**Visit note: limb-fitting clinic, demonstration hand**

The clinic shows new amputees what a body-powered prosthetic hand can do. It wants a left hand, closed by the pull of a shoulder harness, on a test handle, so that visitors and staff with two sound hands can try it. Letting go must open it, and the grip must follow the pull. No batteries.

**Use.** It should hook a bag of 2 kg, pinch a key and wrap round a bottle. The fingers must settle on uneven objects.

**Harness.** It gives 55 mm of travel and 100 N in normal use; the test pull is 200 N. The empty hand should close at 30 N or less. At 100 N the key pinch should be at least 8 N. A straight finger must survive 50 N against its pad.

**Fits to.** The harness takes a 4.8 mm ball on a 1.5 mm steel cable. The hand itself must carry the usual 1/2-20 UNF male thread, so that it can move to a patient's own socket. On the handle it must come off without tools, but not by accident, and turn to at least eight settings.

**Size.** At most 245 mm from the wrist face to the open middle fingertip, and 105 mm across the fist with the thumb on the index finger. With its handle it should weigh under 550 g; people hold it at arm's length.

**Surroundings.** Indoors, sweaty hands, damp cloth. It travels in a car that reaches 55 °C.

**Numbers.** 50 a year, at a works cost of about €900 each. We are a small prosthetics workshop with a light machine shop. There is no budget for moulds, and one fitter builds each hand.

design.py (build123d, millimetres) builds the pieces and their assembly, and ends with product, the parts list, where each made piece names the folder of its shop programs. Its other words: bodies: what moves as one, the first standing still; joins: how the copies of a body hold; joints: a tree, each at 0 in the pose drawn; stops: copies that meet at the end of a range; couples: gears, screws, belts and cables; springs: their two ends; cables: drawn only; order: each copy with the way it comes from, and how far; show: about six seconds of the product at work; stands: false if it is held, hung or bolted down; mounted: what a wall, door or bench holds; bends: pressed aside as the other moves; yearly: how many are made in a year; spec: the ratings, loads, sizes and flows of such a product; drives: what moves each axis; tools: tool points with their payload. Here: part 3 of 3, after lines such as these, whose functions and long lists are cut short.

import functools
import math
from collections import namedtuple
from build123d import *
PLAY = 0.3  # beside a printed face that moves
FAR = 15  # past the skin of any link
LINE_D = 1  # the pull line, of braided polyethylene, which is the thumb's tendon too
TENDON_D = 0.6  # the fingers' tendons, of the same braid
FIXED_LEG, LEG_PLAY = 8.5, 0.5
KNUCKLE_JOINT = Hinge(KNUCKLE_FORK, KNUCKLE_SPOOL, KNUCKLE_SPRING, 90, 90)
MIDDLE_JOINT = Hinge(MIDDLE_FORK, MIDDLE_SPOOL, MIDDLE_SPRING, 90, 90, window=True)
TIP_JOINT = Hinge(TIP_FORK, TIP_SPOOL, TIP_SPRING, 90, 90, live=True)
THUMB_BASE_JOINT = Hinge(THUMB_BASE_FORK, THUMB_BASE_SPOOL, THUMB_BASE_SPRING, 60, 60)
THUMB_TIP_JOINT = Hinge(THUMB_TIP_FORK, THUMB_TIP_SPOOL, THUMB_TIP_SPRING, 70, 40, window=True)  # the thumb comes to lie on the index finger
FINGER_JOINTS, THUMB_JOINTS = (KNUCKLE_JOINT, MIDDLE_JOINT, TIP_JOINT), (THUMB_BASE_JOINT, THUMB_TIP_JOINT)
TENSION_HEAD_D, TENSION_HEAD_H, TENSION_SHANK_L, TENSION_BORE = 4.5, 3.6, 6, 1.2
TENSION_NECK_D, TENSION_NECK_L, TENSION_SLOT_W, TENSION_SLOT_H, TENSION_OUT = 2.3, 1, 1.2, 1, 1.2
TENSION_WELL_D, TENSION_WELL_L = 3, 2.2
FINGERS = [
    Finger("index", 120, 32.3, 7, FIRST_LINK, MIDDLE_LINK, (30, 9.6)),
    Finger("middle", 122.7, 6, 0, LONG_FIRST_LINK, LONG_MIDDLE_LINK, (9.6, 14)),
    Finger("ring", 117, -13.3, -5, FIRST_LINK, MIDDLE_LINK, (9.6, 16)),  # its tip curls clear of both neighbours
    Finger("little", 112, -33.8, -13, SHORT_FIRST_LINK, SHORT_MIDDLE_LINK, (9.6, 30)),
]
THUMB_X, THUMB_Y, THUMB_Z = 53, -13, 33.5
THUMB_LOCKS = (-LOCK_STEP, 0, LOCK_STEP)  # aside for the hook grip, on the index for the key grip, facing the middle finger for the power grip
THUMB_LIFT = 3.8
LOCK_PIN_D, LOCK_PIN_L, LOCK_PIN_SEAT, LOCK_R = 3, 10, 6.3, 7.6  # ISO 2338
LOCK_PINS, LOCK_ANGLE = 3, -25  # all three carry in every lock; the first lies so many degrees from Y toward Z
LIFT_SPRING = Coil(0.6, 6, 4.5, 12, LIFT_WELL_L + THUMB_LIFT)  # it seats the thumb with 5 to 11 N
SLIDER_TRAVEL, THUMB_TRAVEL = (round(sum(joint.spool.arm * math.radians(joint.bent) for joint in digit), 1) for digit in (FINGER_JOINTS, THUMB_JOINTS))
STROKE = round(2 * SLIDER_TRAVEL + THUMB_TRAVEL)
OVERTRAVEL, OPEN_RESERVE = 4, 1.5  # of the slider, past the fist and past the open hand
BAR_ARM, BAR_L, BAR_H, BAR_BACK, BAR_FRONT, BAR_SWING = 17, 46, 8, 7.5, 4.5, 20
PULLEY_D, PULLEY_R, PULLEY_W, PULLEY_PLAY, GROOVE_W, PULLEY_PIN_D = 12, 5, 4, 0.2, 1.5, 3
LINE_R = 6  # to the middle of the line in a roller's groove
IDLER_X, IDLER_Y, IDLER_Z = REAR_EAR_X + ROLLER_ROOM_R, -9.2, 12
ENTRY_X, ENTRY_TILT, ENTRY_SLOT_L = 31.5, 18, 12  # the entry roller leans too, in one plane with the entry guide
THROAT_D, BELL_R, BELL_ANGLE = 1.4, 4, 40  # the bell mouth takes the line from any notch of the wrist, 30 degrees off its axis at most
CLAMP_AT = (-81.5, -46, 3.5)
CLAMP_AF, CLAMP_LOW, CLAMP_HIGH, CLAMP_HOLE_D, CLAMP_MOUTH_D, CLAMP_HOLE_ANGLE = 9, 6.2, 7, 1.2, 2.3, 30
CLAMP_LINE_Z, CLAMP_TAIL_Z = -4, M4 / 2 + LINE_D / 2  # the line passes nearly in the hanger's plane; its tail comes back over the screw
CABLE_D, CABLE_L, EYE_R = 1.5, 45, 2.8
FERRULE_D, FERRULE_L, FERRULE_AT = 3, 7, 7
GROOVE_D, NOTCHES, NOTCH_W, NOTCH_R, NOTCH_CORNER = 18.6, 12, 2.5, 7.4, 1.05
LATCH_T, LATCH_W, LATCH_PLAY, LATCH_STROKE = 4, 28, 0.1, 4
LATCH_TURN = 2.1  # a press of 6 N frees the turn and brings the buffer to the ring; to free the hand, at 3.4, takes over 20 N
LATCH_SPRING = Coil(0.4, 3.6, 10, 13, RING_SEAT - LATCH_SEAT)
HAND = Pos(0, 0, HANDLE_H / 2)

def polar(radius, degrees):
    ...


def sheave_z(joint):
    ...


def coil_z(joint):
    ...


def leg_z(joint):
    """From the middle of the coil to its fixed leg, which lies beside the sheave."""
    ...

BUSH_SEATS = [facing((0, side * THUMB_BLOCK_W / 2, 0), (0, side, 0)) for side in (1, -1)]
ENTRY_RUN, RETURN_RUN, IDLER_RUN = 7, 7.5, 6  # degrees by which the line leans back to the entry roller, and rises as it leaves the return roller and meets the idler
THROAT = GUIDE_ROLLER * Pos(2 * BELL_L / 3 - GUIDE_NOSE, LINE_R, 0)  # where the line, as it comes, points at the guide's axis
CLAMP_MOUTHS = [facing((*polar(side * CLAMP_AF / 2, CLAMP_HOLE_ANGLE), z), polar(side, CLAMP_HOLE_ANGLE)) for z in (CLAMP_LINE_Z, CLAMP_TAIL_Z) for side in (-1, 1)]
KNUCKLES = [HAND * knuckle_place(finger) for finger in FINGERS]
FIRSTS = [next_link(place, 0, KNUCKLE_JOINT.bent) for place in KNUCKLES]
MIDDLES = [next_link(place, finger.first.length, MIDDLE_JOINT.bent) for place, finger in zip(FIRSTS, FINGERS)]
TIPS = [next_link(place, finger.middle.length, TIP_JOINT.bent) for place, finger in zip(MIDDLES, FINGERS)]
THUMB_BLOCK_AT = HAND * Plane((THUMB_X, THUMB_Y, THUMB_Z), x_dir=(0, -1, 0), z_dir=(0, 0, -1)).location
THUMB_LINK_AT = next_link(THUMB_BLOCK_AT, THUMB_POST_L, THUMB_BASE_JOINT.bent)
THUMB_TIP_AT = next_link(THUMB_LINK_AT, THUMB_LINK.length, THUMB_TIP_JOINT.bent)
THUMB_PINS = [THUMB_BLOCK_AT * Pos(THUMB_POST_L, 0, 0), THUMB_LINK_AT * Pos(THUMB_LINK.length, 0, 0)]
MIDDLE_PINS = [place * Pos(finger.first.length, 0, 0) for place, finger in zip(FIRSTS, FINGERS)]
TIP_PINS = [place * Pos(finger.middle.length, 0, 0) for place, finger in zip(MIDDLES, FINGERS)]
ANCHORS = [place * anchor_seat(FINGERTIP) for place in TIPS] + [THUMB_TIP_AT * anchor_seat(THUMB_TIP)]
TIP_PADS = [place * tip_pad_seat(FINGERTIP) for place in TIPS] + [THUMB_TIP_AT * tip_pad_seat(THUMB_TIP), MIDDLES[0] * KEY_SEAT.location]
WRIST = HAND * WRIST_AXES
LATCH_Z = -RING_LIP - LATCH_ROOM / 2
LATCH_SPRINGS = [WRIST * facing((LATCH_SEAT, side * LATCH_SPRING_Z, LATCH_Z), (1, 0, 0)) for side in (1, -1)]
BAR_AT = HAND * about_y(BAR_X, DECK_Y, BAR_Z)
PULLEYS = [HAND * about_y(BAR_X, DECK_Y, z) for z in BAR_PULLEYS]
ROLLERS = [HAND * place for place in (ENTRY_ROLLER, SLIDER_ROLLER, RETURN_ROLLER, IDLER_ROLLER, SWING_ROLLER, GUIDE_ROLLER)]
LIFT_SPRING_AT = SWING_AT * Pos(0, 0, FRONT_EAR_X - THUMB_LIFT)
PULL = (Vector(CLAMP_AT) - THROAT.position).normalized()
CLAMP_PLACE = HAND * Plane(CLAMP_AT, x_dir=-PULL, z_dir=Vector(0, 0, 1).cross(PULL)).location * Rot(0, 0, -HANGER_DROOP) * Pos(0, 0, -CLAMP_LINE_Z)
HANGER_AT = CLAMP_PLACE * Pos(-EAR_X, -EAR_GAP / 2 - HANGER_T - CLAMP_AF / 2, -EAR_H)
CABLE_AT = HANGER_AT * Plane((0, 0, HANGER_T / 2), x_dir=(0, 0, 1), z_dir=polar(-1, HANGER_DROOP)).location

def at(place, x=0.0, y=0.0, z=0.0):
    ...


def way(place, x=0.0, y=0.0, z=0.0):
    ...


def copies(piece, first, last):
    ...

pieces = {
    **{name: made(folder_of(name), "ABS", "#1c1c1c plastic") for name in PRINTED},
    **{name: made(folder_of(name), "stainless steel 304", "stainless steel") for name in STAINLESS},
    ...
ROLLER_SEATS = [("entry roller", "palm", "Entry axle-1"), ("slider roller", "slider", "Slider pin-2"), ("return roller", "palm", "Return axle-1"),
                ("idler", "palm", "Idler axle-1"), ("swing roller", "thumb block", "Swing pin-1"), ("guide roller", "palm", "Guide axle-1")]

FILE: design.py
bodies = {
    "handle": ["Handle-1", "Wrist body-1", "Wrist ring-1", *copies("Wrist screw", 1, 4), *copies("Latch spring", 1, 2), *copies("Insert", 18, 21)],
    "latch": ["Wrist latch-1", "Latch buffer-1"],
    "palm": ["Palm-1", "Back plate-1", "Wrist insert-1", "Post-1", "Mounting plate-1", *copies("Plate screw", 1, 4), *copies("Button screw", 1, 8),
             *copies("Insert", 1, 4), *copies("Insert", 10, 17), *copies("Knuckle", 1, 4), "Swing pin-1", "Lock plate-1", *copies("Lock pin", 1, LOCK_PINS), "Lift spring-1",
             "Entry guide-1", "Guide axle-1", "Entry axle-1", "Return axle-1", "Idler axle-1", "Roller hub-1", "Roller hub-3", "Roller hub-4", "Roller hub-6"],
    "hanger": ["Hanger-1", "Hanger sleeve-1", "Hanger screw-1", "Line clamp-1", "Clamp screw-1", "Ferrule-1", "Ball terminal-1"],
    "slider": ["Slider-1", *copies("Slider pin", 1, 2), "Roller hub-2"],
    "bar": ["Balance bar-1", *copies("Pulley pin", 1, 2)],
    "upper pulley": ["Pulley-1"],
    "lower pulley": ["Pulley-2"],
    "thumb block": ["Thumb block-1", *copies("Swing bush", 1, 2), "Roller hub-5"],
    **{name: [f"Roller-{n}"] for n, (name, _, _) in enumerate(ROLLER_SEATS, 1)},
}

X, Y = [1, 0, 0], [0, 1, 0]
SLIDER_RANGE = [-SLIDER_TRAVEL - OPEN_RESERVE, OVERTRAVEL]
joints = [
    {"name": "wrist button", "type": "slide", "on": "handle", "moves": "latch", "at": at(WRIST, z=LATCH_Z), "axis": Y, "range": [0, LATCH_STROKE]},
    {"name": "wrist", "type": "hinge", "on": "handle", "moves": "palm", "at": at(WRIST), "axis": X, "after": {"wrist button": LATCH_TURN},
     "holds_by": ["Wrist latch-1", "Wrist insert-1"]},
    # The hanger hangs between the harness cable and the pull line, with no guide
    {"name": "pull", "type": "slide", "on": "handle", "moves": "hanger", "at": at(HAND, *CLAMP_AT), "axis": list(PULL), "range": [-STROKE, 0], "holds_by": "hand"},
    {"name": "slider", "type": "slide", "on": "palm", "moves": "slider", "at": at(BAR_AT), "axis": [-1, 0, 0], "range": SLIDER_RANGE},
    {"name": "balance", "type": "hinge", "on": "slider", "moves": "bar", "at": at(BAR_AT), "axis": Y, "range": [-BAR_SWING, BAR_SWING], "holds_by": "load"},
    {"name": "upper pulley", "type": "hinge", "on": "bar", "moves": "upper pulley", "at": at(PULLEYS[0]), "axis": Y},
    {"name": "lower pulley", "type": "hinge", "on": "bar", "moves": "lower pulley", "at": at(PULLEYS[1]), "axis": Y},
    {"name": "thumb swing", "type": "turn-slide", "on": "palm", "moves": "thumb block", "at": at(THUMB_BLOCK_AT), "axis": X,
     "range": {"slide": [0, THUMB_LIFT], "turn": [THUMB_LOCKS[0], THUMB_LOCKS[-1]]}, "after": {"pull": -STROKE, "thumb swing.slide": THUMB_LIFT},
     "holds_by": ["Lock pin-1", "Thumb block-1"]},
    *[{"name": name, "type": "hinge", "on": body, "moves": name, "at": at(place), "axis": way(place, z=1)} for (name, body, _), place in zip(ROLLER_SEATS, ROLLERS)],
]
stops = [
    *[{"joint": "wrist button", "at": end, "between": ["Wrist latch-1", "Wrist ring-1"]} for end in (0, LATCH_STROKE)],
    *[{"joint": "slider", "at": end, "between": ["Slider-1", "Back plate-1"]} for end in SLIDER_RANGE],
    {"joint": "pull", "at": -STROKE, "between": ["First link-1", "Knuckle-1"]},  # the line is taken in no further, and then hangs slack
    *[{"joint": "balance", "at": end, "between": ["Balance bar-1", "Slider-1"]} for end in (-BAR_SWING, BAR_SWING)],
    *[{"joint": "thumb swing.turn", "at": end, "between": ["Thumb block-1", "Palm-1"]} for end in THUMB_LOCKS[::2]],
]
# The slider takes 2 mm of line for each of its own, and the thumb the rest
couples = [{"follows": "slider", "drive": "pull", "ratio": SLIDER_TRAVEL / STROKE, "cable": True}]
springs = [
    *[{"copy": f"Latch spring-{n}", "from": ["latch", at(place)], "to": ["handle", at(place, z=LATCH_SPRING.fitted)]} for n, place in enumerate(LATCH_SPRINGS, 1)],
    {"copy": "Lift spring-1", "from": ["thumb block", at(LIFT_SPRING_AT)], "to": ["palm", at(LIFT_SPRING_AT, z=LIFT_SPRING.fitted)]},
]
# The inserts are melted into the prints, and ferrule and ball terminal are swaged on the drawn cable
joins = [
    *[[f"Insert-{n}", f"Knuckle-{n}", "press"] for n in range(1, 5)],
    *[[insert, "Palm-1", "press"] for insert in copies("Insert", 10, 17)],
    *[[insert, "Handle-1", "press"] for insert in copies("Insert", 18, 21)],
    *[[pin, "Palm-1", "press"] for pin in ("Swing pin-1", "Entry axle-1", "Return axle-1", "Idler axle-1")],  # each axle is tight in its roller too, which its slot shuts in
    *[[f"Roller hub-{n}", axle, "press"] for n, (_, _, axle) in enumerate(ROLLER_SEATS, 1) if axle != "Swing pin-1"],
    ["Guide axle-1", "Entry guide-1", "press"], ["Entry guide-1", "Palm-1", "glue"],
    *[[pin, "Lock plate-1", "press"] for pin in copies("Lock pin", 1, LOCK_PINS)],
    ["Lock plate-1", "Palm-1", "glue"],  # with its pins, in slow epoxy that sets once the swing pin has centred it
    ["Latch buffer-1", "Wrist latch-1", "glue"],
    *[[pin, "Slider-1", "press"] for pin in copies("Slider pin", 1, 2)],
    *[[bush, "Thumb block-1", "press"] for bush in copies("Swing bush", 1, 2)],
    *[[pin, "Balance bar-1", "press"] for pin in copies("Pulley pin", 1, 2)],
]


def put(names, direction=None, travel=20, **more):
    names = [names] if isinstance(names, str) else names
    return {"put": names, **({"from": direction, "travel": travel} if direction else {}), **more}


def add_link(name, body, copy, place, joint, parent, pin, spool, spring, fittings):
    """One tendon-driven hinge with all that belongs to it; gives the steps that build its link and pin it on.
    parent: (body, copy); pin: (copy, place); spool and spring: copies; a fitting: (copy, join, way in)."""
    (parent_body, parent_copy), (pin_copy, pin_at) = parent, pin
    radius, middle, rise = (joint.spring.outer - joint.spring.wire) / 2, coil_z(joint), leg_z(joint)
    ends = [-joint.bent, joint.travel - joint.bent]
    bodies[body] = [copy, *(fitting for fitting, *_ in fittings)]
    bodies[parent_body].append(spring)
    joints.append({"name": name, "type": "hinge", "on": parent_body, "moves": body, "at": at(pin_at), "axis": way(pin_at, z=-1), "range": ends})
    if joint.live:
        bodies[body] += [pin_copy, spool]
        joins.extend([[pin_copy, copy, "press"], [spool, pin_copy, "press"]])
    else:
        bodies[parent_body].append(pin_copy)
        bodies[f"{name} spool"] = [spool]
        joins.append([pin_copy, parent_copy, "press"])
        joints.append({"name": f"{name} spool", "type": "hinge", "on": parent_body, "moves": f"{name} spool", "at": at(pin_at), "axis": way(pin_at, z=-1)})
    stops.extend({"joint": name, "at": end, "between": [copy, parent_copy]} for end in ends)
    # One tendon closes a digit's joints together, the softest spring first, and each gives way to what it grips
    driver, travel = ("slider", SLIDER_TRAVEL) if joint in FINGER_JOINTS else ("pull", STROKE)
    couples.append({"follows": name, "drive": driver, "ratio": joint.bent / travel, "cable": True})
    springs.append({"copy": spring, "from": [parent_body, at(pin_at, -FIXED_LEG, radius, middle + rise)], "to": [body, at(place, joint.spring.leg, radius, middle - rise)]})
    joins.extend([fitting, copy, how] for fitting, how, _ in fittings if how)
    return [
        {"group": body, "steps": [
            put(copy), *(put(fitting, direction, 45) for fitting, _, direction in fittings),
            {"group": f"{name} spool", "steps": [put(spool), put(spring, way(pin_at, z=-joint.spool.side))]}, put(f"@{name} spool", way(place, y=-1), 25)]},
        put(f"@{body}", way(pin_at, *polar(1, -joint.bent / 2)), 25),
        put(pin_copy, way(pin_at, z=1)),
    ]


def tip_fittings(n):
    outward = way(ANCHORS[n - 1], z=1)
    return [(f"Insert-{n + 4}", "press", outward), (f"Tension screw-{n}", None, outward), (f"Tip pad-{n}", "glue", way(TIP_PADS[n - 1], z=1))]


def finger_steps(n, first, middle):
    """Finger n, from the index, with the copies that are its first and middle links."""
    name, k = FINGERS[n - 1].name, n - 1
    key_pad = [("Tip pad-6", "glue", way(TIP_PADS[5], z=1))] if name == "index" else []
    return {"group": f"{name} finger", "steps": [
        put(f"Knuckle-{n}"), put(f"Insert-{n}", Y),
        *add_link(f"{name} knuckle", f"{name} first", first, FIRSTS[k], KNUCKLE_JOINT, ("palm", f"Knuckle-{n}"), (f"Hinge pin-{n}", KNUCKLES[k]),
                  f"Knuckle spool-{n}", f"Knuckle spring-{n}", [(f"Link pad-{n}", "glue", way(FIRSTS[k], y=-1))]),
        *add_link(f"{name} middle joint", f"{name} middle", middle, MIDDLES[k], MIDDLE_JOINT, (f"{name} first", first), (f"Middle pin-{n}", MIDDLE_PINS[k]),
                  f"Middle spool-{n}", f"Finger spring-{n}", key_pad),
        *add_link(f"{name} tip joint", f"{name} tip", f"Fingertip-{n}", TIPS[k], TIP_JOINT, (f"{name} middle", middle), (f"Tip pin-{n}", TIP_PINS[k]),
                  f"Tip spool-{n}", f"Tip spring-{n}", tip_fittings(n)),
    ]}


def both_rings(n):
    return [f"Roller-{n}", f"Roller hub-{n}"]


finger_groups = [finger_steps(1, "First link-1", "Middle link-1"), finger_steps(2, "Long first link-1", "Long middle link-1"),
                 finger_steps(3, "First link-2", "Ring middle link-1"), finger_steps(4, "Short first link-1", "Short middle link-1")]
thumb_group = {"group": "thumb", "steps": [
    put("Thumb block-1"), *[put(f"Swing bush-{n}", way(THUMB_BLOCK_AT * seat, z=1)) for n, seat in enumerate(BUSH_SEATS, 1)],
    put(both_rings(5), way(THUMB_BLOCK_AT, -1, 0, 2), 25),
    *add_link("thumb base", "thumb first", "Thumb link-1", THUMB_LINK_AT, THUMB_BASE_JOINT, ("thumb block", "Thumb block-1"), ("Thumb pin-1", THUMB_PINS[0]),
              "Thumb base spool-1", "Thumb base spring-1", [("Link pad-5", "glue", way(THUMB_LINK_AT, y=-1))]),
    *add_link("thumb tip joint", "thumb tip", "Thumb tip-1", THUMB_TIP_AT, THUMB_TIP_JOINT, ("thumb first", "Thumb link-1"), ("Thumb tip pin-1", THUMB_PINS[1]),
              "Thumb tip spool-1", "Thumb tip spring-1", tip_fittings(5)),
]}

BACKWARD = [-1, 0, 0]
# The digits are pinned straight, each cord looped round its spool as that goes in, and the line is led through the palm before the rollers are pinned.
order = [
    put("Handle-1"), put(copies("Insert", 18, 21), X), put("Wrist body-1", X, 30),
    {"group": "wrist ring", "steps": [put("Wrist ring-1"), put("Wrist latch-1", BACKWARD), put(["Latch buffer-1", *copies("Latch spring", 1, 2)], BACKWARD)]},
    put("@wrist ring", X), put(copies("Wrist screw", 1, 4), X),
    {"group": "hand", "steps": [
        put("Palm-1"), put(copies("Insert", 10, 13), Y), put(copies("Insert", 14, 17), BACKWARD),
        {"group": "entry guide", "steps": [put("Entry guide-1"), put(both_rings(6), X), put("Guide axle-1", way(ROLLERS[5], z=1))]},
        put("@entry guide", way(ROLLERS[5], y=1), 25),
        put(both_rings(4), path=[[0, 0, THUMB_Z - IDLER_Z], [0, -40, 0]]), put("Idler axle-1", Y, 40),
        {"group": "thumb lock", "steps": [put("Lock plate-1"), put(copies("Lock pin", 1, LOCK_PINS), X)]},
        put("@thumb lock", path=[[LOCK_PIN_SEAT + PLAY, 0, 0], [0, -30, 0]]), put("Lift spring-1", path=[[-LIFT_SPRING.fitted, 0, 0], [0, -30, 0]]),
        thumb_group, put("@thumb", path=[[THUMB_LIFT, 0, 0], [0, -40, 0]]), put("Swing pin-1", X, 90),
        *[step for group, place in zip(finger_groups, KNUCKLES) for step in (group, put(f"@{group['group']}", way(place, 1), 60))],
        put(copies("Button screw", 1, 4), Y),
        put(both_rings(1), path=[[ENTRY_SLOT_L, 0, 0], [35 * v for v in way(ROLLERS[0], z=1)]]), put("Entry axle-1", way(ROLLERS[0], z=1), 45),
        put(both_rings(3), way(ROLLERS[2], y=1), 45), put("Return axle-1", way(ROLLERS[2], z=1), 45),
        {"group": "differential", "steps": [put("Balance bar-1"), put(copies("Pulley", 1, 2), X), put(copies("Pulley pin", 1, 2), Y), put("Slider-1", BACKWARD),
                                            put(both_rings(2), BACKWARD), put(copies("Slider pin", 1, 2), Y)]},
        put("@differential", Y, 35), put("Back plate-1", Y, 30), put(copies("Button screw", 5, 8), Y, 30),
        put("Post-1", BACKWARD), put("Mounting plate-1", BACKWARD, 25), put(copies("Plate screw", 1, 4), BACKWARD, 30), put("Wrist insert-1", BACKWARD),
    ]},
    put("@hand", X, 35, aside={copy: [0, LATCH_STROKE, 0] for copy in bodies["latch"]}),
    {"group": "hanger", "steps": [
        put("Hanger-1"), put("Hanger sleeve-1", way(HANGER_AT, z=1)), put("Line clamp-1", way(HANGER_AT, y=1)), put("Hanger screw-1", way(HANGER_AT, y=-1), 35),
        put("Clamp screw-1", way(HANGER_AT, z=1))]},
    put("@hanger", list(PULL), 40), put(["Ferrule-1", "Ball terminal-1"], way(CABLE_AT, z=1), 60),
]


def wrap(body, place, radius, start, end, rise=(0, 0)):
    """A cord round a wheel whose axis is the Z of a place, from one angle to another."""
    count, sign = math.ceil(abs(end - start) / 45), math.copysign(1, end - start)
    angles = [start + (end - start) * k / count for k in range(count + 1)]
    return [[body, at(place, *polar(radius, a), rise[0] + (rise[1] - rise[0]) * k / count), way(place, *polar(sign, a + 90))] for k, a in enumerate(angles)]


def along_digit(links, pins, hinges, anchor):
    """Once round the sheave of each joint, less the angle that it is bent, and on to the knot in the tension screw."""
    points = []
    for inner, outer, pin, joint in zip(links, links[1:], pins, hinges):
        lanes = [sheave_z(joint) + k * joint.spool.side * joint.spool.cord / 2 for k in (-1, 1)]
        turn = wrap(inner, pin, joint.spool.arm, -90, 270 - joint.bent, lanes)
        points += [[inner if k < len(turn) / 2 else outer, *point[1:]] for k, point in enumerate(turn)]
    return points + [[links[-1], at(anchor, z=z), way(anchor, z=1)] for z in (TENSION_OUT - TENSION_SHANK_L, TENSION_OUT + TENSION_HEAD_H - TENSION_WELL_L)]


def finger_tendon(k):
    links = ["palm", *(f"{FINGERS[k].name} {link}" for link in ("first", "middle", "tip"))]
    return along_digit(links, (KNUCKLES[k], MIDDLE_PINS[k], TIP_PINS[k]), FINGER_JOINTS, ANCHORS[k])


def pair_tendon(pair):
    """From one fingertip round a pulley to the next; the two fingers' cords are knotted together 15 mm ahead of it."""
    back = [[body, point, [-v for v in heading]] for body, point, heading in reversed(finger_tendon(2 * pair))]
    return [*back, *wrap("slider", PULLEYS[pair], PULLEY_R, 270, 90), *finger_tendon(2 * pair + 1)]

# There is no supply, board or sensor: the wearer's harness is the only drive, and letting go opens the hand.
# Harness cable and pull line carry 100 N (200 N tested). The thumb gets that pull, the slider twice it, and each finger's tendon half.
# The slider never reaches its stops in use, so the grip rises with the pull: 23 N close the empty hand, and 100 N give 4 N at each fingertip and 11 N of key pinch.
# The line crosses the wrist bare, and the hanger hangs free. The harness is led along the palm side of the handle for the six notches from 0 to 150 degrees,
# and along its back for the other six, so that the line passes clear of ring and handle; its length is set at the harness for the notch in use.
CLAMP_LOOP = CLAMP_PLACE * Rot(0, 0, CLAMP_HOLE_ANGLE) * Plane.XZ.location * Pos(-CLAMP_AF / 2, (CLAMP_TAIL_Z + CLAMP_LINE_Z) / 2, 0)
cables = [
    {"d": CABLE_D, "finish": "stainless steel", "through": [
        ["hanger", at(CABLE_AT, side * out, 0, along), way(CABLE_AT, *heading)] for side, out, along, heading in [
            (1, CABLE_D / 2, CABLE_L, (0, 0, -1)), (1, CABLE_D / 2, FERRULE_AT, (0, 0, -1)), (1, EYE_R, EYE_R, (0, 0, -1)), (0, 0, 0, (-1, 0, 0)),
            (-1, EYE_R, EYE_R, (0, 0, 1)), (-1, CABLE_D / 2, FERRULE_AT, (0, 0, 1)), (-1, CABLE_D / 2, FERRULE_AT + FERRULE_L, (0, 0, 1))]]},
    {"d": LINE_D, "finish": "#2b2b24 plastic", "through": [
        ["hanger", at(CLAMP_PLACE * CLAMP_MOUTHS[3]), way(CLAMP_PLACE * CLAMP_MOUTHS[3], z=-1)],
        *wrap("hanger", CLAMP_LOOP, (CLAMP_TAIL_Z - CLAMP_LINE_Z) / 2, 90, 270),
        ["hanger", at(CLAMP_PLACE * CLAMP_MOUTHS[1]), way(CLAMP_PLACE * CLAMP_MOUTHS[1], z=1)],
        ["hanger", at(HAND, *(Vector(CLAMP_AT) - PULL * FAR)), list(-PULL)],
        ["palm", at(HAND, *(THROAT.position + PULL * BELL_R)), list(-PULL)],
        ["palm", at(HAND * THROAT), X],
        *wrap("palm", ROLLERS[5], LINE_R, 90, -ENTRY_RUN), *wrap("palm", ROLLERS[0], LINE_R, 180 + ENTRY_RUN, 90),
        *wrap("slider", ROLLERS[1], LINE_R, -90, 90), *wrap("palm", ROLLERS[2], LINE_R, 90, 270 - RETURN_RUN),
        *wrap("palm", ROLLERS[3], LINE_R, 90 - IDLER_RUN, 0), *wrap("thumb block", ROLLERS[4], LINE_R, 0, 90),
        *along_digit(("thumb block", "thumb first", "thumb tip"), THUMB_PINS, THUMB_JOINTS, ANCHORS[4])]},
    *[{"d": TENDON_D, "finish": "#2b2b24 plastic", "through": pair_tendon(pair)} for pair in (0, 1)],
]

product = {
    "name": "Body-powered prosthetic hand on a test handle",
    "yearly": 50,
    "pieces": pieces,
    "bodies": bodies,
    "joins": joins,
    "joints": joints,
    "stops": stops,
    "couples": couples,
    "springs": springs,
    "bends": [["Latch buffer-1", "Wrist ring-1"]],
    "cables": cables,
    "order": order,
    "drives": [],
    "tools": [{"on": "Palm-1", "at": at(HAND, 95, -25, 0), "payload_kg": 2}],
    "show": [
        {"move": {"pull": -STROKE}, "seconds": 1.2},
        {"move": {"thumb swing.slide": THUMB_LIFT}, "seconds": 0.3},
        {"move": {"thumb swing.turn": THUMB_LOCKS[0]}, "seconds": 0.6},
        {"move": {"thumb swing.turn": THUMB_LOCKS[-1]}, "seconds": 0.7},
        {"move": {"thumb swing.turn": 0}, "seconds": 0.4},
        {"move": {"thumb swing.slide": 0}, "seconds": 0.3},
        {"move": {"wrist button": LATCH_TURN}, "seconds": 0.3},
        {"move": {"wrist": 720 / NOTCHES}, "seconds": 0.7},
        {"move": {"wrist": 0}, "seconds": 0.7},
        {"move": {"wrist button": 0}, "seconds": 0.3},
        {"move": {"pull": 0}, "seconds": 1.4},
    ],
    "stands": False,
    "mounted": ["Handle-1"],  # it is held in the tester's hand
    "spec": {
        "grams": 431,
        "work": [{"drive": "pull", "by": "arm", "out": "slider", "travel": SLIDER_TRAVEL, "newtons": 150}],
        "loads": [{"joint": "pull", "newtons": 200}],
    },
}
